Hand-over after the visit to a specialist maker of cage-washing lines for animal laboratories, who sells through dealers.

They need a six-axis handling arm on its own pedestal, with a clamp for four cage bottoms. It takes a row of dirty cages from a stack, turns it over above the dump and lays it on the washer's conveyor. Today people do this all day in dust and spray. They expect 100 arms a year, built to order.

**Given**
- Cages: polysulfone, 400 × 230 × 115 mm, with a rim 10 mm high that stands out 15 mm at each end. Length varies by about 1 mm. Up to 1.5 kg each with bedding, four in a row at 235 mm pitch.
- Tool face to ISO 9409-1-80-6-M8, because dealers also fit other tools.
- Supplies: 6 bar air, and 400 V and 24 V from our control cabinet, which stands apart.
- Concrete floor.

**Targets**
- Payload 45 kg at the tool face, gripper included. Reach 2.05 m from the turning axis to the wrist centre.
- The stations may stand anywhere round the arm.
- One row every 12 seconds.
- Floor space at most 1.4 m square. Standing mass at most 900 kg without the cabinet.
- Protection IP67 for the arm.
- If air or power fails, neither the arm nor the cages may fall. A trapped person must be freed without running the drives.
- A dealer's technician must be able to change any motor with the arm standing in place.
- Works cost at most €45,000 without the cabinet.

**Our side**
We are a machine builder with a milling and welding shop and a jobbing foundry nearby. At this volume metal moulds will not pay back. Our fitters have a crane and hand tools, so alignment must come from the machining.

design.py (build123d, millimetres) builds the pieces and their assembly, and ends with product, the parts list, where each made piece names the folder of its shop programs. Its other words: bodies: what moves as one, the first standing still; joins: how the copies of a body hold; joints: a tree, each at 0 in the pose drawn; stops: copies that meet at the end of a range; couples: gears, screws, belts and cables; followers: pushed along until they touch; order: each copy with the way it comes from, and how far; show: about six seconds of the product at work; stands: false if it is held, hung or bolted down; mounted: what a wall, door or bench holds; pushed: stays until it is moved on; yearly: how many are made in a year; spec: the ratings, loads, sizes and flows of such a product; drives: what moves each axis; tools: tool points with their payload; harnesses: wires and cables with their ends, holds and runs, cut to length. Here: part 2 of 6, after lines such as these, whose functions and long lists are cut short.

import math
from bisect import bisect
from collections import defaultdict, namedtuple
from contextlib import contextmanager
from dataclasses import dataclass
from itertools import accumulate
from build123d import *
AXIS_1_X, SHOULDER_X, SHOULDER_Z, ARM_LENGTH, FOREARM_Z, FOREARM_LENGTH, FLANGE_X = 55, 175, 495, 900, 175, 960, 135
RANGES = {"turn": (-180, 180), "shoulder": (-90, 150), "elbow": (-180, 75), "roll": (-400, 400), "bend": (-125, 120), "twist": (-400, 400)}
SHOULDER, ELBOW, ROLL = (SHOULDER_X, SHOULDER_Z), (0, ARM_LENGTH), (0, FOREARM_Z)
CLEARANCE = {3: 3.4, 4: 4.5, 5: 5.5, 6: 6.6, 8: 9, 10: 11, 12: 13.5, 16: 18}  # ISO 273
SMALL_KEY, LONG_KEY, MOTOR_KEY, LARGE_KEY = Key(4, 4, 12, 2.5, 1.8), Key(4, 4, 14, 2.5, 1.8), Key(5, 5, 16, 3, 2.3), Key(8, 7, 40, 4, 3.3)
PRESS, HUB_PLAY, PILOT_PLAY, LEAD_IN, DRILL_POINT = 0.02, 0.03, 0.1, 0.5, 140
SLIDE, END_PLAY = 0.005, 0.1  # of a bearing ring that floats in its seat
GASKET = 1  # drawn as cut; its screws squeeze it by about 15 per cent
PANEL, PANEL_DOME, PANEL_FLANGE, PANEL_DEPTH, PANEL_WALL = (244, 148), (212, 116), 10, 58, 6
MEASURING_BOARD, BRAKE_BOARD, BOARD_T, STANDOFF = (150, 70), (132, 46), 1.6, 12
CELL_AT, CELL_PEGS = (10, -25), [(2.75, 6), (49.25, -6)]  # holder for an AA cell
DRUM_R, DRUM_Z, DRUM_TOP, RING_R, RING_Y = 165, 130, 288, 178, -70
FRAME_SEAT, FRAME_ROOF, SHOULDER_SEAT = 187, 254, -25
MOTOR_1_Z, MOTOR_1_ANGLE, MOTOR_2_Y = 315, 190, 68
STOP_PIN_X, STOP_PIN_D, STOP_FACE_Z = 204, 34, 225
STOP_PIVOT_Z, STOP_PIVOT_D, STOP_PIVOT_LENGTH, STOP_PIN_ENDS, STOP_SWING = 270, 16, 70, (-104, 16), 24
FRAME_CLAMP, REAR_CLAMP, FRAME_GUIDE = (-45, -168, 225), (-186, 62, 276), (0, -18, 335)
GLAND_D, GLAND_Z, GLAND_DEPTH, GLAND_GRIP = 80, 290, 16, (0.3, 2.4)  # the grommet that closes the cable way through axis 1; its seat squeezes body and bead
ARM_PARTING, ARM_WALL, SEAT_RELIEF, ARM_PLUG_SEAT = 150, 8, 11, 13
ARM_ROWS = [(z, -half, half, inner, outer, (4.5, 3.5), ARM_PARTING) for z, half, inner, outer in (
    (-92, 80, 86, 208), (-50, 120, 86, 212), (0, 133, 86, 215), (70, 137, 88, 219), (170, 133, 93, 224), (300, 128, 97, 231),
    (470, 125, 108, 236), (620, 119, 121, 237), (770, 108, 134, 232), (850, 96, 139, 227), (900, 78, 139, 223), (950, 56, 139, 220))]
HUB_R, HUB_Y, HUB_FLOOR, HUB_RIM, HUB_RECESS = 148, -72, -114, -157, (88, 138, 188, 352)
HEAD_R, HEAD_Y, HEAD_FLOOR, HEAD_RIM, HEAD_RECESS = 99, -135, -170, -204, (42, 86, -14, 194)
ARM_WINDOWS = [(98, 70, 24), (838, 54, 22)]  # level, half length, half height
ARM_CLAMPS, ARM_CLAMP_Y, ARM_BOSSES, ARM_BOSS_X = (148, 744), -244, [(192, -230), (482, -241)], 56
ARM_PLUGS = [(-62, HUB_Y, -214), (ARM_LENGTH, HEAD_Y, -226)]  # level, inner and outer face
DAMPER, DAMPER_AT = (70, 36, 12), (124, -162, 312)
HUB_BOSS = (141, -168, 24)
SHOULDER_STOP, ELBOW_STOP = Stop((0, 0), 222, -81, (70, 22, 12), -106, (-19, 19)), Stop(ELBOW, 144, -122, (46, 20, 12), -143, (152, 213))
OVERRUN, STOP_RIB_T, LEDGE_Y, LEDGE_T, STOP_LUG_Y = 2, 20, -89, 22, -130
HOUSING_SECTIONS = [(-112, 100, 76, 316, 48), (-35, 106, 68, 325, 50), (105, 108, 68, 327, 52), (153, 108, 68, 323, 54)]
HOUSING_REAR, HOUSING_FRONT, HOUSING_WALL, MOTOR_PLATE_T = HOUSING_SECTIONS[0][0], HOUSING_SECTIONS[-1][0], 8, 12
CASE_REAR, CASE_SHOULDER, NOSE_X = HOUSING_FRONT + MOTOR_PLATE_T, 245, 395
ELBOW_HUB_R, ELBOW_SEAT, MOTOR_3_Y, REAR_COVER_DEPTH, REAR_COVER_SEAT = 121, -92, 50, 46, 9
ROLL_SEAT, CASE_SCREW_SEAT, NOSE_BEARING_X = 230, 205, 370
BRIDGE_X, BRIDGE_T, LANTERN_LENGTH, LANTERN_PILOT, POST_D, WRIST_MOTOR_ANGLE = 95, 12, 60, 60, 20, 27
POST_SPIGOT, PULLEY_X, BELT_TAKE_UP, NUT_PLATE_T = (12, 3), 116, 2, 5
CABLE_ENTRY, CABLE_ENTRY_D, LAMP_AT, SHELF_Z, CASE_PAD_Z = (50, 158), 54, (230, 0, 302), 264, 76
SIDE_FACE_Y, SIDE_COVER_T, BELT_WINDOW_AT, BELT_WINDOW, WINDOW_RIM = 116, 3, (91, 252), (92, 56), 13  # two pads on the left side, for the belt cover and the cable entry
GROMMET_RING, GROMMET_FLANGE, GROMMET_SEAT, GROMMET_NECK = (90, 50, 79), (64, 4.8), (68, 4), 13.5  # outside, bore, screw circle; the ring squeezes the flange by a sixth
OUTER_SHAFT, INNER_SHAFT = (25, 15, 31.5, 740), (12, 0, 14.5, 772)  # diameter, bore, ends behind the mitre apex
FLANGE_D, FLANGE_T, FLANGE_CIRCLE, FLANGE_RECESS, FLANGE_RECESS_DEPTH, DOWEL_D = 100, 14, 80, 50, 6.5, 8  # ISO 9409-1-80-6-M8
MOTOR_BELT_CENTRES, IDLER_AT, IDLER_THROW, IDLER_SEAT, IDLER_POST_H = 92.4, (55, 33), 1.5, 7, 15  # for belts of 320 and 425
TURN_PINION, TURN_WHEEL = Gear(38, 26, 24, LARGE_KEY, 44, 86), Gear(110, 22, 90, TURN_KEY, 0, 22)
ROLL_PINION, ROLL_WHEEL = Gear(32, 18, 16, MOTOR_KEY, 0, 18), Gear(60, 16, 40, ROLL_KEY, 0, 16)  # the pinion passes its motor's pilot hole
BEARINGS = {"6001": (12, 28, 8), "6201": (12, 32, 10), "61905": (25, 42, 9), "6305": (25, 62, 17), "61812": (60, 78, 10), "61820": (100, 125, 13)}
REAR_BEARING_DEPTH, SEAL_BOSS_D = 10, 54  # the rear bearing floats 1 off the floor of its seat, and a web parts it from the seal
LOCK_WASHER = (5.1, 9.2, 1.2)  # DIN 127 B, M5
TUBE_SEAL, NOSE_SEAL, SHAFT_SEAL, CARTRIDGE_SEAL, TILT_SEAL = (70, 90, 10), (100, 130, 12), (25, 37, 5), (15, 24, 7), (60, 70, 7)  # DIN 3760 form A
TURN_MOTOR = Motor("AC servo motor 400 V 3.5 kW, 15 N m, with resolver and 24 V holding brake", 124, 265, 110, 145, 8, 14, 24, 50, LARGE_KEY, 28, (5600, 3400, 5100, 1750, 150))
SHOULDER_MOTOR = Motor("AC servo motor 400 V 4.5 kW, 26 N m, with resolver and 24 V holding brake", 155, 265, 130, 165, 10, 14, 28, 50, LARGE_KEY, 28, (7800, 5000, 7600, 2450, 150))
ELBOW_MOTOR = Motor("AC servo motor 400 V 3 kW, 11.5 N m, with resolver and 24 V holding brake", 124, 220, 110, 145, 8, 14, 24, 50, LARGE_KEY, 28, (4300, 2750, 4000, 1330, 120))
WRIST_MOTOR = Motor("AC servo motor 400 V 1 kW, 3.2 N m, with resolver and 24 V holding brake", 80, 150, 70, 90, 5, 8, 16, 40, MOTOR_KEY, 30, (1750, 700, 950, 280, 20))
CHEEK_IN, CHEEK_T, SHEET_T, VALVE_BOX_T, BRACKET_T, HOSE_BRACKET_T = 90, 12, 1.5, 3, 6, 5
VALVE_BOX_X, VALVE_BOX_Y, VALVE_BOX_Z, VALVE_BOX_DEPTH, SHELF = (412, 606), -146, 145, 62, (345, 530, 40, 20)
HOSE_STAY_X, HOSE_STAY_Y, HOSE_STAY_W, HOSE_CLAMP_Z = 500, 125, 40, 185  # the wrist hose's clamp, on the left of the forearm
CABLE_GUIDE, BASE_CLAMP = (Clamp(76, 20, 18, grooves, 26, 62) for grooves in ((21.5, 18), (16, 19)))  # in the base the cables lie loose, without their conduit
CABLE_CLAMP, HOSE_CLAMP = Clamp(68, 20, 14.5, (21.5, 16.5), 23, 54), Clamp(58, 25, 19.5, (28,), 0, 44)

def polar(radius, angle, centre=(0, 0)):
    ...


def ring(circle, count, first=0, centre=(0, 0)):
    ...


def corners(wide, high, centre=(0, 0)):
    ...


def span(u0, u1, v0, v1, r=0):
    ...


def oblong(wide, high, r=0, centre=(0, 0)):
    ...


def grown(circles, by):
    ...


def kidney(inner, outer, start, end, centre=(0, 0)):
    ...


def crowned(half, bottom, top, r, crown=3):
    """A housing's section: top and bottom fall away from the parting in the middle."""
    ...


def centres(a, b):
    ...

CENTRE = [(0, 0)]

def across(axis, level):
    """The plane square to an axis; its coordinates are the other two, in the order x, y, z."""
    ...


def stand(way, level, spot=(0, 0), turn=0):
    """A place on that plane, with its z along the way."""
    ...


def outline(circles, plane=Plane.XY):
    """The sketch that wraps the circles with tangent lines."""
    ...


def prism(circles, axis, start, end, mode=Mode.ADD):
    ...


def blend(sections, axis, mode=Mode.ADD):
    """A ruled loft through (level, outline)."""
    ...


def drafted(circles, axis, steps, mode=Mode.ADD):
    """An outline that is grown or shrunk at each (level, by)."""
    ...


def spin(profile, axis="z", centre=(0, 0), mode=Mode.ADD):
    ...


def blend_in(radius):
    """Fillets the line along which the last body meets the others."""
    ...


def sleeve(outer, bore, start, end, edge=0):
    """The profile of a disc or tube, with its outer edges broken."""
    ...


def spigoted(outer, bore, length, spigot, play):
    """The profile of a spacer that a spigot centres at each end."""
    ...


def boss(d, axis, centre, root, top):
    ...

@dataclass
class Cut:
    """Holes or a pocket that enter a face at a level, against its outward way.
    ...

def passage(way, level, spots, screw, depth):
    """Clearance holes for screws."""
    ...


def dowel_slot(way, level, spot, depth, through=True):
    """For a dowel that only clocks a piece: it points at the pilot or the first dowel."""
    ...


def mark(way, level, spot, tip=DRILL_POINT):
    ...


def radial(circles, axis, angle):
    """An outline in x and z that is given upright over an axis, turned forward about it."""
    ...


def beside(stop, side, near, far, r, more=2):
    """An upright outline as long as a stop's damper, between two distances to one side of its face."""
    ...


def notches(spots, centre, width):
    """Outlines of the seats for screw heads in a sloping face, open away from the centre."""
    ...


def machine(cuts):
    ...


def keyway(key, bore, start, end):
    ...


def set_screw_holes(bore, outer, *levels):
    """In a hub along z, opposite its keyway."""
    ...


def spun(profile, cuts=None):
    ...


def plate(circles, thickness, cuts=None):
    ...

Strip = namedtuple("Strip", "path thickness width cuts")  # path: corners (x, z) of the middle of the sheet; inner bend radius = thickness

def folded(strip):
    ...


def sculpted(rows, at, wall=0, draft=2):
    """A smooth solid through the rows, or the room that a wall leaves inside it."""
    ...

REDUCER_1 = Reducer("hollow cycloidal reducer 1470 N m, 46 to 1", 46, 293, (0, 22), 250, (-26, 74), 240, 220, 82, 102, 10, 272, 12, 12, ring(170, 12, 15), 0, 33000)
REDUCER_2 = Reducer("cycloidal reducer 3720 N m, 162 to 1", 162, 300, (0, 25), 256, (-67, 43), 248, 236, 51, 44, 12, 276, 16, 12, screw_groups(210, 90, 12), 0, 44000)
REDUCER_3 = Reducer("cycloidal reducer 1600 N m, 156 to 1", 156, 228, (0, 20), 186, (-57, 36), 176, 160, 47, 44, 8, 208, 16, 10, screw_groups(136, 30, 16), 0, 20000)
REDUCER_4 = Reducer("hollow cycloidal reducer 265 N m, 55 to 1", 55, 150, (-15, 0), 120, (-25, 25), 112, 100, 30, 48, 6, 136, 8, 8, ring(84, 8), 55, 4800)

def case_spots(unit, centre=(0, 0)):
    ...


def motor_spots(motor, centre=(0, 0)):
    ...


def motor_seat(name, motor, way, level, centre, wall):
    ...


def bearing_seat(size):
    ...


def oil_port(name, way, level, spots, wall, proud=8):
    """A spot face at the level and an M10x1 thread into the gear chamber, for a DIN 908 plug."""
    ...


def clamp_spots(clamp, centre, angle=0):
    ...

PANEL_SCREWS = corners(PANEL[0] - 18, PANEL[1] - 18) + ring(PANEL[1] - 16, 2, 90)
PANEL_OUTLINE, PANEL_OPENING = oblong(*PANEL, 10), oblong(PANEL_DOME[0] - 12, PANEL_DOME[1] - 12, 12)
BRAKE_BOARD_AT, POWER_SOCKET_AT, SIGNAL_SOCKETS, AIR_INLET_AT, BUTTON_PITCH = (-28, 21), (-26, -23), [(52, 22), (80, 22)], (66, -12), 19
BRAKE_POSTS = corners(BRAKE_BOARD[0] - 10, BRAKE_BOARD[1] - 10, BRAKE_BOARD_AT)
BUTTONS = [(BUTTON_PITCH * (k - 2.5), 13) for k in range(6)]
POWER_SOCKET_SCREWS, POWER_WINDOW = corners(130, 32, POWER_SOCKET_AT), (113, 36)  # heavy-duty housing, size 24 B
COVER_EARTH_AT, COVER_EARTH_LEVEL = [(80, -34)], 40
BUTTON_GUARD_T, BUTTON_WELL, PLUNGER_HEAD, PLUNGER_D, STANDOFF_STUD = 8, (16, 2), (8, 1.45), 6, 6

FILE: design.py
BUTTON_SPOTS, BUTTON_ROW = [(BRAKE_BOARD_AT[0] + u, BRAKE_BOARD_AT[1] + v) for u, v in BUTTONS], (BRAKE_BOARD_AT[0], BRAKE_BOARD_AT[1] + BUTTONS[0][1])
BUTTON_GUARD_SCREWS = corners(6 * BUTTON_PITCH, 22, BUTTON_ROW) + ring(22, 2, 90, BUTTON_ROW)
PANEL_INSIDE, BOARD_SEAT, SWITCH_H, SWITCH_PLAY = PANEL_DEPTH - PANEL_WALL, PANEL_DEPTH - PANEL_WALL - 7, 5, 0.3
PANEL_CUTS = {
    "power socket window": Cut("pocket", "+z", PANEL_DEPTH, oblong(*POWER_WINDOW, 4, POWER_SOCKET_AT), 0, PANEL_WALL, True),
    "power socket screws": Cut("tap", "+z", PANEL_DEPTH, POWER_SOCKET_SCREWS, 4, PANEL_WALL, True),
    "round sockets": Cut("tap", "+z", PANEL_DEPTH, SIGNAL_SOCKETS + [AIR_INLET_AT], 16, PANEL_WALL, True, fine=1.5),
    "button wells": Cut("spot", "+z", PANEL_DEPTH, BUTTON_SPOTS, *BUTTON_WELL),
    "plungers": Cut("drill", "+z", PANEL_DEPTH, BUTTON_SPOTS, PLUNGER_D, PANEL_WALL, True),
    "guard screws": Cut("tap", "+z", PANEL_DEPTH, BUTTON_GUARD_SCREWS, 4, 8.5),
    "board seats": Cut("spot", "-z", BOARD_SEAT - 3, BRAKE_POSTS, 12, 3),
    "earth face": Cut("spot", "-z", COVER_EARTH_LEVEL - 3, COVER_EARTH_AT, 18, 3),  # left bare of paint
    "earth screw": Cut("tap", "-z", COVER_EARTH_LEVEL, COVER_EARTH_AT, 5, 10),
    "standoffs": Cut("tap", "-z", BOARD_SEAT, BRAKE_POSTS, 3, STANDOFF_STUD + 1, tip=118),
    "screws": passage("-z", 0, PANEL_SCREWS, 5, PANEL_FLANGE)}
PANEL_GASKET_CUTS = {"opening": Cut("pocket", "+z", GASKET, PANEL_OPENING, 0, GASKET), "screws": passage("+z", GASKET, PANEL_SCREWS, 5, GASKET)}
BUTTON_GUARD_OUTLINE = oblong(130, 32, 4, BUTTON_ROW)
BUTTON_GUARD_CUTS = {"wells": Cut("drill", "+z", BUTTON_GUARD_T, BUTTON_SPOTS, BUTTON_WELL[0], BUTTON_GUARD_T, True), "screws": passage("+z", BUTTON_GUARD_T, BUTTON_GUARD_SCREWS, 4, BUTTON_GUARD_T)}
MEMBRANE_CUTS = {"screws": passage("+z", GASKET, BUTTON_GUARD_SCREWS, 4, GASKET)}
PLUNGER_TIP, PLUNGER_R = BOARD_SEAT - STANDOFF + SWITCH_H + SWITCH_PLAY - PANEL_DEPTH, (PLUNGER_D - PILOT_PLAY) / 2
BUTTON_PLUNGER = [(0, PLUNGER_TIP), (PLUNGER_R - LEAD_IN, PLUNGER_TIP), (PLUNGER_R, PLUNGER_TIP + LEAD_IN), (PLUNGER_R, -PLUNGER_HEAD[1]), (PLUNGER_HEAD[0] / 2, -PLUNGER_HEAD[1]),
                  *sleeve(PLUNGER_HEAD[0], 0, -PLUNGER_HEAD[1], 0, LEAD_IN)[3:]]


def connector_cover_skin():
    with BuildPart() as cover:
        drafted(PANEL_OUTLINE, "z", [(0, 0), (PANEL_FLANGE, -0.5)])
        drafted(oblong(*PANEL_DOME, 18), "z", [(PANEL_FLANGE - 1, 0), (PANEL_DEPTH - 4, -1.5), (PANEL_DEPTH, -5)])
        blend_in(2.5)
    return cover.part


def connector_cover_room():
    with BuildPart() as room:
        drafted(PANEL_OPENING, "z", [(0, 0), (PANEL_INSIDE - 2, -2), (PANEL_INSIDE, -4)])
        for spot in BRAKE_POSTS + BUTTON_GUARD_SCREWS:  # their threads are blind
            drafted([(*spot, 5)], "z", [(BOARD_SEAT - 2, 0), (PANEL_INSIDE, 1)], Mode.SUBTRACT)
        drafted([(*COVER_EARTH_AT[0], 6.5)], "z", [(COVER_EARTH_LEVEL - 2, 0), (PANEL_INSIDE, 1)], Mode.SUBTRACT)
    return room.part


def make_connector_cover():
    with BuildPart() as cover:
        add(connector_cover_skin())
        add(connector_cover_room(), mode=Mode.SUBTRACT)
        machine(PANEL_CUTS)
    return cover.part


def make_connector_gasket():
    return plate(PANEL_OUTLINE, GASKET, PANEL_GASKET_CUTS)


def make_button_guard():
    """It clamps the membrane; each button lies in a well of its own, where only a fingertip reaches it."""
    return plate(BUTTON_GUARD_OUTLINE, BUTTON_GUARD_T, BUTTON_GUARD_CUTS)


def make_button_membrane():
    """One sheet seals all six buttons. It spans each well freely: about 4 N move a plunger by the 0.55 that close its switch."""
    return plate(BUTTON_GUARD_OUTLINE, GASKET, MEMBRANE_CUTS)


def make_button_plunger():
    return spun(BUTTON_PLUNGER)


def make_power_socket():
    with BuildPart() as socket:
        prism(oblong(140, 43, 4, POWER_SOCKET_AT), "z", 0, 4)
        prism(oblong(120, 43, 5, POWER_SOCKET_AT), "z", 4, 28)
        prism(grown(oblong(*POWER_WINDOW, 5, POWER_SOCKET_AT), -1), "z", -10, 0)
        prism(oblong(*POWER_WINDOW, 3, POWER_SOCKET_AT), "z", 16, 28, Mode.SUBTRACT)
        machine({"screws": passage("+z", 4, POWER_SOCKET_SCREWS, 4, 4)})
    return socket.part


def bulkhead(nose, bore, deep):
    """A socket or hose union that screws into an M16x1.5 hole."""
    with BuildPart() as union:
        with BuildSketch():
            RegularPolygon(9.5, 6, major_radius=False)
        extrude(amount=5)
        spin(sleeve(16, 0, -10, 0))
        spin(sleeve(nose, 0, 4, 18, LEAD_IN))
        spin(sleeve(bore, 0, 18 - deep, 18), mode=Mode.SUBTRACT)
    return union.part


def make_signal_socket():
    return bulkhead(12, 9, 9)


def make_serial_socket():
    """Its coding rib keeps the gripper's plug out."""
    with BuildPart() as socket:
        add(make_signal_socket())
        prism(span(3.3, 5, -0.7, 0.7), "z", 9, 17)
    return socket.part


def make_air_inlet():
    return bulkhead(15, 8, 28)


def make_earth_lock_washer():
    with BuildPart() as washer:
        add(make_ring(*LOCK_WASHER))
        with Locations(Location((LOCK_WASHER[1] / 2, 0, 0), (30, 0, 0))):
            Box(LOCK_WASHER[0], 0.3, 4 * LOCK_WASHER[2], mode=Mode.SUBTRACT)
    return washer.part


STANDOFF_M = 3  # both threads, major diameter
STANDOFF_PITCH = 0.5  # thread pitch
STANDOFF_AF = 5.5  # width across flats
STANDOFF_DEPTH = 6  # female thread depth


def make_stud_standoff():
    up, down = (Align.CENTER, Align.CENTER, Align.MIN), (Align.CENTER, Align.CENTER, Align.MAX)
    with BuildPart() as standoff:
        Cylinder(0.59 * STANDOFF_AF, STANDOFF, align=up)
        chamfer(standoff.edges().filter_by(GeomType.CIRCLE), 0.08 * STANDOFF_AF)  # turned ends, which cut the hexagon's corners
        with BuildSketch():
            RegularPolygon(STANDOFF_AF / 2, 6, major_radius=False, rotation=30)
        extrude(amount=STANDOFF, mode=Mode.INTERSECT)
        with Locations((0, 0, STANDOFF)):
            Cylinder(STANDOFF_M / 2, STANDOFF_DEPTH, align=down, mode=Mode.SUBTRACT)  # female thread, at its major diameter
        Cylinder(STANDOFF_M / 2 - 0.65 * STANDOFF_PITCH, 1.5 * STANDOFF_PITCH, align=down)  # undercut
        with Locations((0, 0, -1.5 * STANDOFF_PITCH)):
            Cylinder(STANDOFF_M / 2, STANDOFF_STUD - 1.5 * STANDOFF_PITCH, align=down)  # stud
        chamfer(standoff.edges().group_by(Axis.Z)[0], 0.6 * STANDOFF_PITCH)
    return standoff.part


def bare_board(size, **cuts):
    return plate(oblong(*size), BOARD_T, {"screws": Cut("drill", "+z", BOARD_T, corners(size[0] - 10, size[1] - 10), 3.2, BOARD_T, True), **cuts})


def make_measuring_board():
    return bare_board(MEASURING_BOARD, pegs=Cut("drill", "+z", BOARD_T, [(CELL_AT[0] + u, CELL_AT[1] + v) for u, v in CELL_PEGS], 2.65, BOARD_T, True))


def make_brake_board():
    return bare_board(BRAKE_BOARD)


# ---------------------------------------------------------------- turning frame
MOTOR_1 = polar(centres(TURN_PINION, TURN_WHEEL), MOTOR_1_ANGLE)
MOTOR_BOSS = [(-194, -74, 18), (-98, -74, 18), (-95, 0, 18), (-96, 26, 18), (-196, 26, 18), (-197, 0, 18)]
MOTOR_BOSS_WAIST = [(-162, -46, 38), (-110, -46, 38), (-107, 0, 38), (-108, 8, 38), (-164, 8, 38), (-165, 0, 38)]
MOTOR_BOSS_ROOT = [(-120, -30, 28), (-100, -30, 28), (-98, 0, 28), (-99, 8, 28), (-121, 8, 28), (-122, 0, 28)]
WEB = [(-40, 262, 20), (130, 215, 20), (208, 250, 24), (296, 415, 30), (90, 545, 60), (-14, 470, 24)]
BRACKET_SCREWS = [(52, 520), (72, 570)]
DRUM_PADS = [(span(128, 172, 212, 236, 5), -99, -50), *((oblong(20, 12, 3, (x, 246)), face, face + 40) for x, face in ((-126, -116), (-78, -152)))]  # outline, face and root
STOP_SLOT = (2 * (STOP_PIVOT_Z - STOP_FACE_Z) * math.sin(math.radians(STOP_SWING)) + STOP_PIN_D) / math.cos(math.radians(STOP_SWING))
STOP_BOSS = span(STOP_PIN_X - 40, STOP_PIN_X + 37, STOP_FACE_Z - 3, STOP_PIVOT_Z + 20, 6)
PIVOT_SCREW, PIVOT_SCREW_AT = (6, 10), (STOP_PIN_X + 27, 0)  # a set screw keeps the pivot in
PIVOT_SCREW_Z = STOP_PIVOT_Z - STOP_PIVOT_D / 2 - PIVOT_SCREW[1]
STOP_WINDOW, STOP_WINDOW_TOP = oblong(STOP_PIN_D + 1, STOP_SLOT, 16, (STOP_PIN_X, 0)), STOP_PIVOT_Z + 28  # it opens into the lightening pocket
LEDGES = {side: end + side * OVERRUN + angle for side, end, angle in zip((-1, 1), RANGES["shoulder"], SHOULDER_STOP.angles)}
FRAME_CUTS = {
    "reducer 1 recess": Cut("bore", "-z", DRUM_Z, CENTRE, REDUCER_1.outer + 5, FRAME_SEAT - DRUM_Z),
    "reducer 1 pilot": Cut("fit", "-z", FRAME_SEAT, CENTRE, REDUCER_1.body, 28),
    "seal seat": Cut("fit", "-z", FRAME_ROOF, CENTRE, TUBE_SEAL[1], TUBE_SEAL[2]),
    "grommet seat": Cut("bore", "-z", FRAME_ROOF + TUBE_SEAL[2], CENTRE, GLAND_D, GLAND_Z - FRAME_ROOF - TUBE_SEAL[2], True),
    **{f"stop face {side}": Cut("pocket", "-y", LEDGE_Y, radial(beside(SHOULDER_STOP, -side, 0, 16, 7.5, 10), SHOULDER, angle), 0, RING_Y - LEDGE_Y + 2) for side, angle in LEDGES.items()},
    "mark of axis 1": mark("-y", -DRUM_R, (0, DRUM_Z + 6)),
    "mark of axis 2": mark("-y", RING_Y, polar(RING_R - 12, 0, SHOULDER)),
    "reducer 1 screws": Cut("tap", "-z", FRAME_SEAT, case_spots(REDUCER_1), REDUCER_1.screw, 21),
    "stop pin face": Cut("pocket", "-z", STOP_FACE_Z - 20, oblong(STOP_PIN_D + 4, 104, 16, (STOP_PIN_X, 0)), 0, 20),
    "stop pin slot": Cut("pocket", "-z", STOP_FACE_Z, STOP_WINDOW, 0, STOP_WINDOW_TOP - STOP_FACE_Z),
    "stop pivot": Cut("drill", "+x", STOP_PIN_X + 48, [(0, STOP_PIVOT_Z)], STOP_PIVOT_D, 48 + STOP_PIVOT_LENGTH / 2, tip=118),  # reamed to its floor
    "pivot screw way": Cut("drill", "-z", STOP_FACE_Z - 3, [PIVOT_SCREW_AT], CLEARANCE[PIVOT_SCREW[0]], PIVOT_SCREW_Z - STOP_FACE_Z + 1),
    "pivot screw": Cut("tap", "-z", PIVOT_SCREW_Z - 2, [PIVOT_SCREW_AT], PIVOT_SCREW[0], PIVOT_SCREW[1] + 3, True),
    "reducer 2 recess": Cut("bore", "-y", RING_Y, [SHOULDER], REDUCER_2.outer + 4, SHOULDER_SEAT - RING_Y),
    "reducer 2 pilot": Cut("fit", "-y", SHOULDER_SEAT, [SHOULDER], REDUCER_2.body, 33),
    "reducer 2 screws": Cut("tap", "-y", SHOULDER_SEAT, case_spots(REDUCER_2, SHOULDER), REDUCER_2.screw, 23),
    "side clamp screws": Cut("tap", "-y", FRAME_CLAMP[1], clamp_spots(CABLE_CLAMP, FRAME_CLAMP[::2], 90), 6, 14),
    "rear clamp screws": Cut("tap", "+y", REAR_CLAMP[1], clamp_spots(CABLE_CLAMP, REAR_CLAMP[::2], 90), 6, 14),
    "cable guide screws": Cut("tap", "+y", FRAME_GUIDE[1], clamp_spots(CABLE_GUIDE, FRAME_GUIDE[::2]), 6, 12),
    "guard screws": Cut("tap", "+y", MOTOR_2_Y, BRACKET_SCREWS, 6, 12),
    **motor_seat("motor 1", TURN_MOTOR, "+z", MOTOR_1_Z, MOTOR_1, 8),
    **motor_seat("motor 2", SHOULDER_MOTOR, "+y", MOTOR_2_Y, SHOULDER, 21),
    **oil_port("shoulder oil plugs", "+y", 60, ring(226, 2, 90, SHOULDER), 18),
    **oil_port("turn oil level", "+y", 159, [(0, 238)], 12),
    **oil_port("turn oil filler", "+y", 45, [(-159, 272)], 32)}


def frame_skin():
    with BuildPart() as skin:
        spin([(0, DRUM_Z), (DRUM_R, DRUM_Z), (DRUM_R - 1, 272, 40), (0, DRUM_TOP + 6)])
        blend([(180, MOTOR_BOSS_ROOT), (212, MOTOR_BOSS_WAIST), (268, MOTOR_BOSS_WAIST), (294, MOTOR_BOSS), (MOTOR_1_Z, MOTOR_BOSS)], "z")
        blend_in(10)
        drafted(WEB, "y", [(-66, -9), (-58, -2), (0, 0), (44, -2), (52, -9)])
        blend_in(10)
        spin([(0, RING_Y), (RING_R - 2, RING_Y, 7), (RING_R, 0), (RING_R - 1, 18, 30), (142, 60, 24), (99, 62, 4), (95, MOTOR_2_Y), (0, MOTOR_2_Y)], "y", SHOULDER)
        drafted(oblong(24, 74, 10, FRAME_CLAMP[::2]), "y", [(FRAME_CLAMP[1], 0), (-140, 3)])
        blend_in(6)
        for side, angle in LEDGES.items():
            drafted(radial(beside(SHOULDER_STOP, side, -2, LEDGE_T, 4, 0), SHOULDER, angle), "y", [(LEDGE_Y, 0), (0, 2)])
        drafted(STOP_BOSS, "y", [(-64, -2), (0, 0), (64, -2)])
        for pad, face, root in DRUM_PADS:
            drafted(pad, "y", [(face, 0), (root, 3)])
        drafted(oblong(22, 72, 10, REAR_CLAMP[::2]), "y", [(-20, 0), (0, 2), (REAR_CLAMP[1], 0)])
        for spot in BRACKET_SCREWS:
            boss(18, "y", spot, 50, MOTOR_2_Y)
            blend_in(4)
    return skin.part


def frame_room():
    with BuildPart() as room:
        drafted([(-44, 310, 20), (40, 310, 20), (22, 385, 20), (-20, 455, 14), (-50, 455, 14), (-58, 398, 14)], "y", [(-44, 0), (60, 2)])  # cable bay
        drafted(oblong(82, 24, 8, FRAME_GUIDE[::2]), "y", [(-46, 2), (FRAME_GUIDE[1], 0)], Mode.SUBTRACT)
        spin([(0, DRUM_Z), (150, DRUM_Z), (149.5, FRAME_SEAT - 8), (146, FRAME_SEAT - 3), (122, FRAME_SEAT - 3), (122, 219), (151, 221, 6), (150, 260, 28),
              (58, 272, 5), (55, FRAME_ROOF), (39, FRAME_ROOF), (38, 305), (0, 305)])  # gear chamber of axis 1
        spin([(0, 218), (40, 218), (44, 222), (45, 290), (52, 304), (52, MOTOR_1_Z), (0, MOTOR_1_Z)], "z", MOTOR_1)
        spin([(0, RING_Y), (162, RING_Y), (161, SHOULDER_SEAT - 3, 6), (125, SHOULDER_SEAT - 3), (125, 4), (131, 9),
              (166, 11, 4), (136, 46, 14), (62, 46), (62, MOTOR_2_Y), (0, MOTOR_2_Y)], "y", SHOULDER)  # gear chamber of axis 2
        drafted([(84, 306, 12), (150, 284, 10), (150, 312, 10), (80, 314, 12)], "y", [(-46, 0), (60, 2)])  # lightening pocket
        drafted([(140, 308, 12), (228, 308, 12)], "y", [(-45, 0), (60, 2)])
        drafted(STOP_WINDOW, "z", [(STOP_FACE_Z - 20, -3), (STOP_WINDOW_TOP + 4, -3)])
    return room.part


def make_frame():
    with BuildPart() as frame:
        add(frame_skin())
        add(frame_room(), mode=Mode.SUBTRACT)
        machine(FRAME_CUTS)
    return frame.part


STOP_PIN = sleeve(STOP_PIN_D, 0, *STOP_PIN_ENDS, 2)
STOP_PIN_CUTS = {"pivot": Cut("drill", "+x", STOP_PIN_D / 2, CENTRE, STOP_PIVOT_D + 0.25, STOP_PIN_D, True)}
PIVOT_THREAD = Cut("tap", "+z", STOP_PIVOT_LENGTH, CENTRE, 8, 10)
GUARD_X = 25
CABLE_GUARD = Strip([(480, 1.5), (622, 1.5), (622, 36)], 3, 124, {"screws": passage("+z", 3, [(z, x - GUARD_X) for x, z in BRACKET_SCREWS], 6, 3),
                                                                 "tie hole": Cut("drill", "+z", 3, [(545, -48)], 7, 3, True)})


def make_stop_pin():
    """In an overrun at speed it bends over the slot's edge, by up to 50 degrees for 2.8 kJ, and is then replaced; its hardened pivot sees 55 kN and bears over 250."""
    return spun(STOP_PIN, STOP_PIN_CUTS)


def make_stop_pivot():
    return spun(sleeve(STOP_PIVOT_D + 0.015, 0, 0, STOP_PIVOT_LENGTH, LEAD_IN), {"puller thread": PIVOT_THREAD})  # m6


def make_axis_grommet():
    r, ways = GLAND_D / 2, zip(ring(BASE_CLAMP.apart, 2), BASE_CLAMP.grooves)
    body, bead = (r + over for over in GLAND_GRIP)
    return spun([(0, -GLAND_DEPTH), (r - 1, -GLAND_DEPTH), (body, 2 - GLAND_DEPTH), (body, -7), (bead, -4.5), (bead, -3.5), (body, -2), (body, 0), (r + 2, 0.5), (r + 1, 3), (0, 4)],
                {spot: Cut("bore", "+z", 4, [spot], d, GLAND_DEPTH + 4) for spot, d in ways})


def make_cable_guard():
    return folded(CABLE_GUARD)


# ---------------------------------------------------------------- lower arm
ARM_PLANE = Plane((0, 0, 0), (0, 0, 1), (0, -1, 0))
ELBOW_SCREWS = [(x, ARM_LENGTH + z) for x, z in REDUCER_3.out_spots]


def damper_screws(damper):
    return ring(damper[0] - 22, 2)


def damper_seats(stop):
    """Each has its z along the push of the damper, and its x along the damper's length."""
    return [Pos(stop.axis[0], 0, stop.axis[1]) * Rot(0, angle, 0) * stand(way, -side * stop.damper[2], (stop.y, stop.radius), 90) for side, way, angle in zip((-1, 1), ("-x", "+x"), stop.angles)]


STOPS = {"Shoulder": SHOULDER_STOP, "Elbow": ELBOW_STOP}
TOOLING_CUTS = {f"tooling hole at {z}, {way}": Cut("drill", way, level, [(0, z)], 7, (inner - outer) / 2, True)
                for z, inner, outer in ARM_PLUGS for way, level in (("+y", inner), ("-y", outer))}
ARM_CUTS = {
    "reducer 2 seat": Cut("fit", "+y", HUB_Y, CENTRE, REDUCER_2.carrier, 4),
    "reducer 3 seat": Cut("fit", "+y", HEAD_Y, [ELBOW], REDUCER_3.carrier, 4),
    "elbow clearance": Cut("bore", "+y", HEAD_Y + 4, [ELBOW], 2 * HEAD_R + 6, 4),
    "shoulder screws": passage("+y", HUB_Y, REDUCER_2.out_spots, 12, HUB_Y - HUB_FLOOR + 2),
    "elbow screws": passage("+y", HEAD_Y, ELBOW_SCREWS, 10, HEAD_Y - HEAD_FLOOR + 2),
    "shoulder screw faces": Cut("spot", "-y", HUB_FLOOR - 3, REDUCER_2.out_spots, 20, 3),
    "elbow screw faces": Cut("spot", "-y", HEAD_FLOOR - 3, ELBOW_SCREWS, 17, 3),
    "clamp screws": Cut("tap", "-y", ARM_CLAMP_Y, [spot for z in ARM_CLAMPS for spot in clamp_spots(CABLE_CLAMP, (0, z))], 6, 14),
    **{f"equipment holes at {z}": Cut("tap", "-y", y, ring(2 * ARM_BOSS_X, 2, 0, (0, z)), 8, 10) for z, y in ARM_BOSSES},
    **{f"plug seat at {z}": Cut("drill", "-y", outer, [(0, z)], 12, 18, tip=118) for z, _, outer in ARM_PLUGS},
    **{f"oil plug face at {z}": Cut("spot", "+y", inner, [(0, z)], 18, ARM_PLUG_SEAT) for z, inner, _ in ARM_PLUGS},
    **{f"oil plug at {z}": Cut("tap", "+y", inner - ARM_PLUG_SEAT, [(0, z)], 10, 10, fine=1) for z, inner, _ in ARM_PLUGS},
    **TOOLING_CUTS,
    "damper screws": Cut("tap", "+x", DAMPER_AT[0] + 8, [(DAMPER_AT[1], DAMPER_AT[2] + u) for u, _ in damper_screws(DAMPER)], 6, 10),
    **{f"{name} damper screws {k}": Cut("tap", "+z", 0, damper_screws(stop.damper), 6, 10, frame=seat) for name, stop in STOPS.items() for k, seat in enumerate(damper_seats(stop))},
    **{f"{name} damper seat {side}": Cut("pocket", "+y", stop.y + stop.damper[1] / 2, radial(beside(stop, side, -stop.damper[2], 0, 5.5, 8), stop.axis, angle), 0, stop.damper[1])
       for name, stop in STOPS.items() for side, angle in zip((-1, 1), stop.angles)},
    "calibration screw": Cut("tap", "-y", HUB_BOSS[1], [HUB_BOSS[::2]], 6, 14),
    "mark of axis 2": mark("+x", HUB_R - 1, (HUB_Y - 6, 0), tip=118),
    "mark of axis 3": mark("+z", ARM_LENGTH + HEAD_R, (0, HEAD_Y - 6), tip=118)}


def lower_arm_skin():
    with BuildPart() as skin:
        add(sculpted(ARM_ROWS, ARM_PLANE))
        spin([(0, HUB_Y), (HUB_R - 2, HUB_Y), (HUB_R, -ARM_PARTING - 0.5), (HUB_R - 1, HUB_RIM, 3), (0, HUB_RIM)], "y")
        blend_in(5)
        spin([(0, HEAD_Y), (HEAD_R - 0.5, HEAD_Y), (HEAD_R, -ARM_PARTING - 0.5), (HEAD_R - 2, HEAD_RIM, 5), (0, HEAD_RIM)], "y", ELBOW)
        extrude(outline(grown(kidney(*HUB_RECESS), -2), across("y", HUB_FLOOR - 2)), amount=125, taper=-2.3, mode=Mode.SUBTRACT)
        drafted(kidney(*HEAD_RECESS, ELBOW), "y", [(HEAD_FLOOR - 2, -2), (-240, 2)], Mode.SUBTRACT)
        for spot in ARM_CUTS["clamp screws"].spots:
            boss(18, "y", spot, -215, ARM_CLAMP_Y)
            blend_in(5)
        for z, y in ARM_BOSSES:
            for x in (-ARM_BOSS_X, ARM_BOSS_X):
                boss(22, "y", (x, z), y + 14, y)
                blend_in(4)
        for (z, inner, outer), relief, axis in zip(ARM_PLUGS, (86, 52), (*CENTRE, ELBOW)):
            boss(22, "y", (0, z), outer + 8, outer)
            spin([(0, inner), (relief, inner), (relief - 3, inner - SEAT_RELIEF, 3), (0, inner - SEAT_RELIEF)], "y", axis, Mode.SUBTRACT)
        blend([(DAMPER_AT[0] - 8, oblong(46, 80, 10, DAMPER_AT[1:])), (DAMPER_AT[0] + 8, oblong(38, 72, 6, DAMPER_AT[1:]))], "x")
        blend_in(4)
        boss(14, "y", HUB_BOSS[::2], -ARM_PARTING, HUB_BOSS[1])
        for stop in STOPS.values():  # a rib behind each damper
            for side, angle in zip((-1, 1), stop.angles):
                rib = beside(stop, -side, stop.damper[2] - 2, stop.damper[2] + STOP_RIB_T - 3, 4, 0)
                drafted(radial(rib, stop.axis, angle), "y", [(stop.y + stop.damper[1] / 2 - 3, 0), (stop.root, 3)])
    return skin.part


def lower_arm_room():
    with BuildPart() as room:
        add(sculpted(ARM_ROWS, ARM_PLANE, ARM_WALL))
        prism(kidney(HUB_RECESS[0] - 11, HUB_RECESS[1] + 11, *HUB_RECESS[2:]), "y", -60, -260, Mode.SUBTRACT)
        prism(kidney(HEAD_RECESS[0] - 9, HEAD_RECESS[1] + 9, *HEAD_RECESS[2:], ELBOW), "y", -60, -260, Mode.SUBTRACT)
        prism(span(-150, 150, ARM_LENGTH - 38, ARM_LENGTH + 100), "y", -60, -260, Mode.SUBTRACT)
        spin([(0, -60), (HUB_R + 30, -60), (HUB_R - 16, HUB_FLOOR - 2), (0, HUB_FLOOR - 2)], "y", mode=Mode.SUBTRACT)
        spin([(0, -120), (HEAD_R + 16, -120), (HEAD_R - 12, HEAD_FLOOR - 2), (0, HEAD_FLOOR - 2)], "y", ELBOW, Mode.SUBTRACT)
        for z, y in ARM_BOSSES:
            for x in (-ARM_BOSS_X, ARM_BOSS_X):
                spin([(0, y), (16, y), (10, y + 21), (0, y + 21)], "y", (x, z), Mode.SUBTRACT)
        prism(oblong(30, 70, 10, DAMPER_AT[1:]), "x", DAMPER_AT[0] - 12, DAMPER_AT[0] + 8, Mode.SUBTRACT)
        for z, long, high in ARM_WINDOWS:
            with BuildSketch(across("y", -190)):
                with Locations((0, z)):
                    Ellipse(long, high)
            extrude(amount=50)
    return room.part


def make_lower_arm():
    with BuildPart() as arm:
        add(lower_arm_skin())
        add(lower_arm_room(), mode=Mode.SUBTRACT)
        machine(ARM_CUTS)
    return arm.part


def make_damper(damper):
    long, wide, high = damper
    return plate(oblong(long, wide, wide // 5), high, {"screws": passage("+z", high, damper_screws(damper), 6, high), "heads": Cut("spot", "+z", high, damper_screws(damper), 12, 8)})


def clamp_cuts(clamp):
    grooves = zip(ring(clamp.apart, 2, 0, (0, clamp.height)), clamp.grooves)
    return {**{f"groove {k}": Cut("bore", "+y", clamp.width / 2, [spot], d, clamp.width, True) for k, (spot, d) in enumerate(grooves, 1)},
            "screws": passage("+z", clamp.height, clamp_spots(clamp, (0, 0)), 6, clamp.height)}


def make_clamp_half(clamp):
    return plate(oblong(clamp.length, clamp.width), clamp.height, clamp_cuts(clamp))

# ---------------------------------------------------------------- elbow housing, gear case and wrist motors
FRONT_SECTION, REAR_SECTION = crowned(*HOUSING_SECTIONS[-1][1:]), crowned(*HOUSING_SECTIONS[0][1:])
FRONT_OPENING = [(-42, 148, 44), (42, 148, 44), (78, 292, 8), (-78, 292, 8)]
REAR_OPENING = [*grown(REAR_SECTION, -19)[:3], (72, 287, 9), (-72, 287, 9)]  # its upper corners let a driver at the screws of motors 4 and 5
CASE_SCREWS = [(side * y, z) for y, z in ((80, 96), (96, 212), (58, 309)) for side in (-1, 1)]
CASE_DOWELS = [(0, 83), (0, 311)]
REAR_SCREWS = [(side * y, z) for y, z in ((78, 100), (90, 206), (52, 304)) for side in (-1, 1)]
MOTOR_4, MOTOR_5 = polar(centres(ROLL_PINION, ROLL_WHEEL), 90 + WRIST_MOTOR_ANGLE, ROLL), polar(MOTOR_BELT_CENTRES, 90 - WRIST_MOTOR_ANGLE, ROLL)
BRIDGE_POSTS = [(-58, 185), (48, 126), (70, 200)]
SIDE_PANEL = [(-90, 132, 10), (110, 150, 10), (112, 276, 10), (-62, 266, 18), (-90, 205, 10)]
SIDE_BOSSES = [(-46, 254), (-46, 178), (84, 254)]
STOP_LUG = [(110, 35, 8), (141, 43, 8), (140, 138, 8), (103, 138, 8), (80, 104, 8)]
STOP_LUG_FACES = {side: angle - end + side * OVERRUN for side, end, angle in zip((-1, 1), RANGES["elbow"][::-1], ELBOW_STOP.angles)}
HEEL, SIDE_PADS, SIDE_PAD_Y = oblong(22, 24, 5, (-97, 74)), [(4, 150), (32, 150)], -110
BELT_OPENING = oblong(*BELT_WINDOW, 12, BELT_WINDOW_AT)
BELT_COVER_OUTLINE, GROMMET_RING_OUTLINE = grown(BELT_OPENING, WINDOW_RIM), [(*CABLE_ENTRY, GROMMET_RING[0] / 2)]
BELT_COVER_SCREWS = corners(BELT_WINDOW[0] + WINDOW_RIM, 36, BELT_WINDOW_AT) + corners(50, BELT_WINDOW[1] + WINDOW_RIM, BELT_WINDOW_AT)
GROMMET_SCREWS = ring(GROMMET_RING[2], 4, 45, CABLE_ENTRY)
HOUSING_CUTS = {
    "reducer recess": Cut("bore", "-y", STOP_LUG_Y, CENTRE, REDUCER_3.outer + 4, ELBOW_SEAT - STOP_LUG_Y),
    "reducer pilot": Cut("fit", "-y", ELBOW_SEAT, CENTRE, REDUCER_3.body, 26),
    "reducer screws": Cut("tap", "-y", ELBOW_SEAT, case_spots(REDUCER_3), REDUCER_3.screw, 17),
    "motor face": Cut("pocket", "+y", MOTOR_3_Y + 4, span(-100, 100, -100, 65, 10), 0, 4),
    **motor_seat("motor", ELBOW_MOTOR, "+y", MOTOR_3_Y, (0, 0), 22),
    "belt cover face": Cut("pocket", "+y", SIDE_FACE_Y + 3, grown(BELT_COVER_OUTLINE, 2), 0, 3),
    "belt cover screws": Cut("tap", "+y", SIDE_FACE_Y, BELT_COVER_SCREWS, 5, 10),
    "grommet face": Cut("bore", "+y", SIDE_FACE_Y + 3, [CABLE_ENTRY], GROMMET_RING[0] + 4, 3),
    "grommet seat": Cut("bore", "+y", SIDE_FACE_Y, [CABLE_ENTRY], *GROMMET_SEAT),
    "grommet screws": Cut("tap", "+y", SIDE_FACE_Y, GROMMET_SCREWS, 5, 10.5),
    "cable entry": Cut("bore", "+y", SIDE_FACE_Y - GROMMET_SEAT[1], [CABLE_ENTRY], CABLE_ENTRY_D, GROMMET_NECK + 2, True),
    **oil_port("oil plugs", "+y", MOTOR_3_Y - 1, ring(148, 2), 26, 2),
    "case screws": Cut("tap", "+x", HOUSING_FRONT, CASE_SCREWS, 8, 20),
    "dowel": Cut("ream", "+x", HOUSING_FRONT, CASE_DOWELS[:1], DOWEL_D, 10),
    "dowel slot": dowel_slot("+x", HOUSING_FRONT, CASE_DOWELS[1], 10, through=False),
    **{f"stop face {side}": Cut("pocket", "-y", STOP_LUG_Y, radial(beside(ELBOW_STOP, -side, 0, 16, 7.5, 10), (0, 0), angle), 0, ELBOW_STOP.damper[1]) for side, angle in STOP_LUG_FACES.items()},
    "equipment holes": Cut("tap", "-y", SIDE_PAD_Y, SIDE_PADS, 6, 8),
    "mark": mark("-y", -107, (0, ELBOW_HUB_R + 1)),
    "cover screws": Cut("tap", "-x", HOUSING_REAR, REAR_SCREWS, 5, 12)}


def elbow_housing_skin():
    with BuildPart() as skin:
        blend([(x, crowned(*sizes)) for x, *sizes in HOUSING_SECTIONS], "x")
        spin([(0, ELBOW_SEAT - 3), (ELBOW_HUB_R - 3, ELBOW_SEAT - 3), (ELBOW_HUB_R, 0), (ELBOW_HUB_R - 1, 22, 24), (92, MOTOR_3_Y + 3), (0, MOTOR_3_Y + 3)], "y")
        blend_in(2.5)
        drafted(SIDE_PANEL, "y", [(-92, 8), (-109, 0)])
        for spot in SIDE_BOSSES:
            boss(26, "y", spot, -105, -113)
            blend_in(2.5)
        for pad in (BELT_COVER_OUTLINE, GROMMET_RING_OUTLINE):
            drafted(pad, "y", [(98, 2), (SIDE_FACE_Y + 3, 0)])
        drafted(STOP_LUG, "y", [(20, 0), (0, 3), (STOP_LUG_Y, 0)])
        drafted(HEEL, "y", [(12, 0), (0, 3), (-88, 0)])
        for spot in SIDE_PADS:
            boss(18, "y", spot, -105, SIDE_PAD_Y)
        drafted([(124, 84, 6), (130, 126, 6), (110, 126, 6)], "y", [(-110, 0), (STOP_LUG_Y - 1, 2)], Mode.SUBTRACT)
    return skin.part


def elbow_housing_room():
    levels = [HOUSING_REAR + 18, *[x for x, *_ in HOUSING_SECTIONS[1:-1]], HOUSING_FRONT - 28]
    with BuildPart() as room:
        blend([(x, grown(crowned(*sizes[1:]), -HOUSING_WALL)) for x, sizes in zip(levels, HOUSING_SECTIONS)], "x")
        prism(FRONT_OPENING, "x", HOUSING_FRONT - 30, HOUSING_FRONT)
        prism(REAR_OPENING, "x", HOUSING_REAR, HOUSING_REAR + 20)
        for opening in (BELT_OPENING, [(*CABLE_ENTRY, CABLE_ENTRY_D / 2 - 3)]):
            prism(opening, "y", 80, SIDE_FACE_Y + 3)
        for spot in SIDE_PADS:  # their threads are blind
            drafted([(*spot, 7)], "y", [(SIDE_PAD_Y, 2), (SIDE_PAD_Y + 15, 0)], Mode.SUBTRACT)
        spin([(0, -130), (126, -130), (124, -70), (106, -56), (104, 62), (80, 75), (0, 75)], "y", mode=Mode.SUBTRACT)
        spin([(0, ELBOW_SEAT - 3), (90, ELBOW_SEAT - 3), (90, -72), (96, -68), (95, 18), (86, 27), (52, 27), (52, MOTOR_3_Y + 3), (0, MOTOR_3_Y + 3)], "y")
    return room.part


def make_elbow_housing():
    with BuildPart() as housing:
        add(elbow_housing_skin())
        add(elbow_housing_room(), mode=Mode.SUBTRACT)
        machine(HOUSING_CUTS)
    return housing.part


REAR_COVER_CUTS = {**{f"screw notch {k}": Cut("pocket", "-x", -REAR_COVER_DEPTH, notch, 0, REAR_COVER_DEPTH - REAR_COVER_SEAT) for k, notch in enumerate(notches(REAR_SCREWS, (0, 196), 12), 1)},
                   "screws": passage("+x", 0, REAR_SCREWS, 5, REAR_COVER_SEAT)}
REAR_GASKET_CUTS = {"opening": Cut("pocket", "+z", GASKET, REAR_OPENING, 0, GASKET), "screws": passage("+z", GASKET, REAR_SCREWS, 5, GASKET)}


def rear_cover_room():
    with BuildPart() as room:
        blend([(0, grown(REAR_SECTION, -6)), (-16, crowned(92, 84, 305, 42)), (5 - REAR_COVER_DEPTH, crowned(66, 100, 248, 28))], "x")
        for y, z in REAR_SCREWS:
            drafted([(y, z, 10), (y * 1.2, 196 + (z - 196) * 1.15, 12)], "x", [(0, 0), (-REAR_COVER_DEPTH, 3)], Mode.SUBTRACT)
    return room.part


def rear_cover_skin():
    with BuildPart() as cover:
        blend([(0, REAR_SECTION), (-18, crowned(97, 78, 311, 47)), (-REAR_COVER_DEPTH, crowned(68, 96, 250, 30))], "x")
    return cover.part


def make_rear_cover():
    with BuildPart() as cover:
        add(rear_cover_skin())
        add(rear_cover_room(), mode=Mode.SUBTRACT)
        machine(REAR_COVER_CUTS)
    return cover.part


def make_rear_gasket():
    return plate(REAR_SECTION, GASKET, REAR_GASKET_CUTS)


GEAR_CHAMBER = [(*ROLL, 80), (*MOTOR_5, 43), (*MOTOR_4, 43)]
CASE_SIDE_PAD = span(-96, -84, 84, 104, 3)
SHELF_SCREWS, BOX_SCREWS, STAY_SCREWS, ELBOW_BRACKET_SCREWS = [(356, 0), (378, 0)], [(432, 0)], ring(22, 2, 0, (HOSE_STAY_X, 0)), [(193, 0), (211, 0)]
GEAR_CASE_CUTS = {
    "reducer seat": Cut("bore", "-x", ROLL_SEAT - 6, [ROLL], REDUCER_4.outer + 3, 6),
    "reducer pilot": Cut("fit", "-x", ROLL_SEAT, [ROLL], REDUCER_4.body, 22),
    "reducer screws": Cut("tap", "-x", ROLL_SEAT, case_spots(REDUCER_4, ROLL), REDUCER_4.screw, 13),
    "dowels": Cut("ream", "-x", CASE_REAR, CASE_DOWELS, DOWEL_D, 10),
    "screws": passage("-x", CASE_REAR, CASE_SCREWS, 8, CASE_SCREW_SEAT - CASE_REAR),
    "screw faces": Cut("spot", "+x", CASE_SCREW_SEAT + 2, CASE_SCREWS, 18.5, 2),
    "seal seat": Cut("fit", "+x", NOSE_X, [ROLL], NOSE_SEAL[1], NOSE_SEAL[2]),
    "bearing seat": Cut("fit", "+x", NOSE_X - NOSE_SEAL[2], [ROLL], *bearing_seat("61820")),
    "shelf pad": Cut("pocket", "+z", SHELF_Z + 8, span(SHELF[0] - 2, 410, -40, 40, 10), 0, 8),
    "shelf screws": Cut("tap", "+z", SHELF_Z, SHELF_SCREWS, 6, 12),
    "lamp face": Cut("spot", "+z", LAMP_AT[2] + 16, [LAMP_AT[:2]], 26, 16),
    "lamp": Cut("tap", "+z", LAMP_AT[2], [LAMP_AT[:2]], 8, 12),
    "bracket pad": Cut("pocket", "-z", CASE_PAD_Z - 9, span(180, 275, -28, 28, 10), 0, 9),
    "bracket screws": Cut("tap", "-z", CASE_PAD_Z, ELBOW_BRACKET_SCREWS, 6, 10),
    "mark": mark("-z", FOREARM_Z - 78, (NOSE_X - 5, 0)),
    **oil_port("oil plug", "+z", 316, [(183, -24)], 25),
    **oil_port("drain plug", "-z", 73, [(178, 40)], 38)}


def gear_case_skin():
    with BuildPart() as skin:
        blend([(CASE_REAR, FRONT_SECTION), (CASE_SCREW_SEAT - 2, crowned(107, 69, 321, 55)), (CASE_SHOULDER - 8, crowned(103, 71, 308, 62)), (CASE_SHOULDER + 4, crowned(92, 80, 290, 70))], "x")
        spin([(0, 230), (100, 230), (98, 266, 60), (86, 346), (84.5, 347), (80.5, 378, 1), (78, 379), (77, NOSE_X), (0, NOSE_X)], "x", ROLL)
        drafted(span(-24, 24, 220, SHELF_Z + 3, 4), "x", [(CASE_SHOULDER - 4, 3), (NOSE_X - 5, 0)])  # rib for the valve shelf
        drafted(CASE_SIDE_PAD, "x", [(CASE_REAR, 0), (190, -1)])
        for notch in notches(CASE_SCREWS, ROLL, 19):
            drafted(notch, "x", [(CASE_SCREW_SEAT + 2, 0), (330, 2.5)], Mode.SUBTRACT)
    return skin.part


def gear_case_room():
    with BuildPart() as room:
        drafted(GEAR_CHAMBER, "x", [(CASE_REAR, 0), (200, -1), (222, -10)])
        spin([(0, 190), (78.5, 190), (78, ROLL_SEAT - 3), (57, ROLL_SEAT - 3), (57, 250), (82, 256), (86, 266), (73, 350), (58, 360), (58, NOSE_X), (0, NOSE_X)], "x", ROLL)
    return room.part


def make_gear_case():
    with BuildPart() as case:
        add(gear_case_skin())
        add(gear_case_room(), mode=Mode.SUBTRACT)
        machine(GEAR_CASE_CUTS)
    return case.part


# The next six pieces have their z along the forearm.
SEAL_BOSS_TOP = MOTOR_PLATE_T + SHAFT_SEAL[2]
MOTOR_PLATE_CUTS = {
    "O-ring seat": Cut("bore", "-z", 0, [MOTOR_4], WRIST_MOTOR.pilot + 5.4, 1.6),
    "motor pilot": Cut("fit", "-z", 1.6, [MOTOR_4], WRIST_MOTOR.pilot, MOTOR_PLATE_T - 1.6, True),
    "bearing seat": Cut("fit", "-z", 0, [ROLL], BEARINGS["61905"][1] + SLIDE, REAR_BEARING_DEPTH),
    "shaft way": Cut("bore", "-z", REAR_BEARING_DEPTH, [ROLL], SHAFT_SEAL[1] - 4, SEAL_BOSS_TOP - REAR_BEARING_DEPTH, True),
    "front face": Cut("bore", "+z", SEAL_BOSS_TOP, [ROLL], 326, SHAFT_SEAL[2], island=SEAL_BOSS_D),
    "seal seat": Cut("fit", "+z", SEAL_BOSS_TOP, [ROLL], *SHAFT_SEAL[1:]),
    "post seats": Cut("fit", "-z", 0, BRIDGE_POSTS, POST_SPIGOT[0], POST_SPIGOT[1] + 0.2),
    "motor screws": Cut("tap", "-z", 0, motor_spots(WRIST_MOTOR, MOTOR_4), 5, MOTOR_PLATE_T, True),
    "post screws": Cut("tap", "-z", 0, BRIDGE_POSTS, 8, MOTOR_PLATE_T, True),
    "dowel": Cut("ream", "-z", 0, CASE_DOWELS[:1], DOWEL_D, MOTOR_PLATE_T, True),
    "dowel slot": dowel_slot("-z", 0, CASE_DOWELS[1], MOTOR_PLATE_T),
    "case screws": passage("-z", 0, CASE_SCREWS, 8, MOTOR_PLATE_T)}
BRIDGE_OUTLINE = [(-32, 142, 8), (*BRIDGE_POSTS[1], 11), (*BRIDGE_POSTS[2], 12), (75, 290, 7), (8, 290, 7), (-7, 223, -8), (-32, 207, 8), (*BRIDGE_POSTS[0], 11)]


def belt_slot(centre, width):
    """Motor 5 slides in these along the belt; its screws then clamp the bridge between it and the nut plate."""
    return [(*end, width / 2) for end in ring(2 * BELT_TAKE_UP, 2, 90 - WRIST_MOTOR_ANGLE, centre)]


BRIDGE_CUTS = {
    "motor way": Cut("pocket", "+z", BRIDGE_T, belt_slot(MOTOR_5, WRIST_MOTOR.pilot + PILOT_PLAY), 0, BRIDGE_T, True),
    "lantern pilot": Cut("fit", "+z", BRIDGE_T, [ROLL], LANTERN_PILOT, BRIDGE_T, True),
    "post seats": Cut("fit", "+z", BRIDGE_T, BRIDGE_POSTS, POST_SPIGOT[0], POST_SPIGOT[1] + 0.2),
    **{f"motor 5 slot {k}": Cut("pocket", "+z", BRIDGE_T, belt_slot(spot, CLEARANCE[5]), 0, BRIDGE_T, True) for k, spot in enumerate(motor_spots(WRIST_MOTOR, MOTOR_5), 1)},
    "motor 6 screws": Cut("tap", "-z", 0, motor_spots(WRIST_MOTOR, ROLL), 5, BRIDGE_T, True),
    "post screws": passage("-z", 0, BRIDGE_POSTS, 8, BRIDGE_T)}
NUT_PLATE_OUTLINE = oblong(74, 74, 5)
NUT_PLATE_CUTS = {"pulley way": Cut("bore", "-z", 0, CENTRE, 60, NUT_PLATE_T, True), "screws": Cut("tap", "-z", 0, motor_spots(WRIST_MOTOR), 5, NUT_PLATE_T, True)}
BRIDGE_POST = spigoted(POST_D - 0.4, 8.5, HOUSING_FRONT - BRIDGE_X - BRIDGE_T, POST_SPIGOT, HUB_PLAY)
MOTOR_LANTERN_OUTLINE = oblong(WRIST_MOTOR.side, WRIST_MOTOR.side)
LANTERN_CUTS = {
    "motor pilot": Cut("fit", "-z", 0, CENTRE, WRIST_MOTOR.pilot, 8),
    "coupling room": Cut("bore", "-z", 8, CENTRE, 50, 26),
    "screws": passage("-z", 0, motor_spots(WRIST_MOTOR), 5, LANTERN_LENGTH),
    "way for the key": Cut("drill", "+x", WRIST_MOTOR.side / 2, [(0, 29)], 10, 16, True),  # to the coupling's set screw, in line with the cable entry
    "spigot": Cut("bore", "+z", LANTERN_LENGTH + 4, CENTRE, 120, 4, island=LANTERN_PILOT - PILOT_PLAY),
    "shaft room": Cut("bore", "+z", LANTERN_LENGTH + 4, CENTRE, 50, 31)}
COUPLING_D, COUPLING_HUB, COUPLING_LENGTH = 38, 16, 42
BELLOWS = [(14 + 4 * (k % 2), COUPLING_HUB + k * (COUPLING_LENGTH - 2 * COUPLING_HUB) / 8) for k in range(9)]  # drawn thick
COUPLING = [*sleeve(COUPLING_D, WRIST_MOTOR.shaft + HUB_PLAY, 0, COUPLING_HUB, LEAD_IN)[:-1], *BELLOWS,
            *sleeve(COUPLING_D, INNER_SHAFT[0] + HUB_PLAY, COUPLING_LENGTH - COUPLING_HUB, COUPLING_LENGTH, LEAD_IN)[1:], ((INNER_SHAFT[0] + HUB_PLAY) / 2, COUPLING_LENGTH - COUPLING_HUB),
            (12.5, COUPLING_LENGTH - COUPLING_HUB), (12.5, COUPLING_HUB), ((WRIST_MOTOR.shaft + HUB_PLAY) / 2, COUPLING_HUB)]
COUPLING_THREADS = {"motor": set_screw_holes(WRIST_MOTOR.shaft, COUPLING_D, 9), "shaft": set_screw_holes(INNER_SHAFT[0], COUPLING_D, 33)}


def make_motor_plate():
    return plate(FRONT_SECTION, SEAL_BOSS_TOP, MOTOR_PLATE_CUTS)


def make_motor_bridge():
    return plate(BRIDGE_OUTLINE, BRIDGE_T, BRIDGE_CUTS)


def make_nut_plate():
    return plate(NUT_PLATE_OUTLINE, NUT_PLATE_T, NUT_PLATE_CUTS)


def make_bridge_post():
    return spun(BRIDGE_POST)


def make_motor_lantern():
    return plate(MOTOR_LANTERN_OUTLINE, LANTERN_LENGTH + 4, LANTERN_CUTS)


def make_coupling():
    with BuildPart() as coupling:
        spin(COUPLING)
        keyway(MOTOR_KEY, WRIST_MOTOR.shaft, 0, COUPLING_HUB)
        keyway(LONG_KEY, INNER_SHAFT[0], COUPLING_LENGTH - COUPLING_HUB, COUPLING_LENGTH)
        machine(COUPLING_THREADS)
    return coupling.part


ELBOW_CLAMP = (240, 8)  # x of the bracket's face, z of the clamp
ELBOW_BRACKET = Strip([(182, CASE_PAD_Z - BRACKET_T / 2), *((ELBOW_CLAMP[0] - BRACKET_T / 2, z) for z in (CASE_PAD_Z - BRACKET_T / 2, -30))], BRACKET_T, 36, {
    "screws": passage("+z", CASE_PAD_Z, ELBOW_BRACKET_SCREWS, 6, BRACKET_T),
    "clamp screws": Cut("tap", "+x", ELBOW_CLAMP[0], clamp_spots(CABLE_CLAMP, (0, ELBOW_CLAMP[1]), 90), 6, BRACKET_T, True)})
BOX_TOP = SHELF_Z + SHELF[3]
BOX_MIDDLE = sum(VALVE_BOX_X) / 2
VALVE_SCREWS = [(440, 232), (580, 232), (440, 202)]
VALVE_SHELF_OUTLINE = span(*SHELF[:2], -SHELF[2] / 2, SHELF[2] / 2)
SHELF_CUTS = {"screws": passage("+z", SHELF[3], SHELF_SCREWS, 6, SHELF[3]), "box screws": Cut("tap", "+z", SHELF[3], BOX_SCREWS, 6, 12), "stay screws": Cut("tap", "+z", SHELF[3], STAY_SCREWS, 6, 12)}
BOX_SIDE, BOX_LENGTH, BOX_END_H = VALVE_BOX_Y + VALVE_BOX_T / 2, VALVE_BOX_X[1] - VALVE_BOX_X[0], BOX_TOP - VALVE_BOX_Z - 2 * VALVE_BOX_T
VALVE_BOX = Strip([(BOX_SIDE, VALVE_BOX_Z), *((y, BOX_TOP + VALVE_BOX_T / 2) for y in (BOX_SIDE, SHELF[2] / 2))], VALVE_BOX_T, BOX_LENGTH, {
    "shelf screws": passage("+z", BOX_TOP + VALVE_BOX_T, [(0, BOX_MIDDLE - x) for x, _ in BOX_SCREWS + STAY_SCREWS], 6, VALVE_BOX_T),
    "valve screws": passage("-x", VALVE_BOX_Y, [(BOX_MIDDLE - x, z) for x, z in VALVE_SCREWS], 4, VALVE_BOX_T)})
ROOF_CORNER = [(VALVE_BOX_Y + VALVE_BOX_DEPTH, -BOX_LENGTH / 2, 0), (SHELF[2] / 2, -BOX_LENGTH / 2, 0), (SHELF[2] / 2, BOX_MIDDLE - SHELF[1], 0)]
VALVE_BOX_END = Strip([(BOX_SIDE, VALVE_BOX_T - BOX_LENGTH / 2), *((y, -BOX_LENGTH / 2 - 1.5 * VALVE_BOX_T) for y in (BOX_SIDE, VALVE_BOX_Y + VALVE_BOX_DEPTH))], VALVE_BOX_T, BOX_END_H, {})
STAY_SEAT, STAY_SIDE = BOX_TOP + VALVE_BOX_T, HOSE_STAY_Y - HOSE_BRACKET_T / 2
HOSE_STAY = Strip([*((y, STAY_SEAT + HOSE_BRACKET_T / 2) for y in (-SHELF[2] / 2, SHELF[2] / 2 + HOSE_BRACKET_T)), *((STAY_SIDE, HOSE_CLAMP_Z + z) for z in (44, -32))], HOSE_BRACKET_T, HOSE_STAY_W, {
    "shelf screws": passage("+z", STAY_SEAT + HOSE_BRACKET_T, [(0, HOSE_STAY_X - x) for x, _ in STAY_SCREWS], 6, HOSE_BRACKET_T),
    "clamp screws": Cut("tap", "+x", HOSE_STAY_Y, clamp_spots(HOSE_CLAMP, (0, HOSE_CLAMP_Z), 90), 6, HOSE_BRACKET_T, True)})
VALVE_THREADS = Cut("tap", "-y", VALVE_BOX_Y + VALVE_BOX_T, VALVE_SCREWS, 4, 10)
VALVE = (428, 592, 195, 275, -95)  # rear, front, bottom, top, inner side


def make_elbow_bracket():
    return folded(ELBOW_BRACKET)


def make_valve_shelf():
    return plate(VALVE_SHELF_OUTLINE, SHELF[3], SHELF_CUTS)
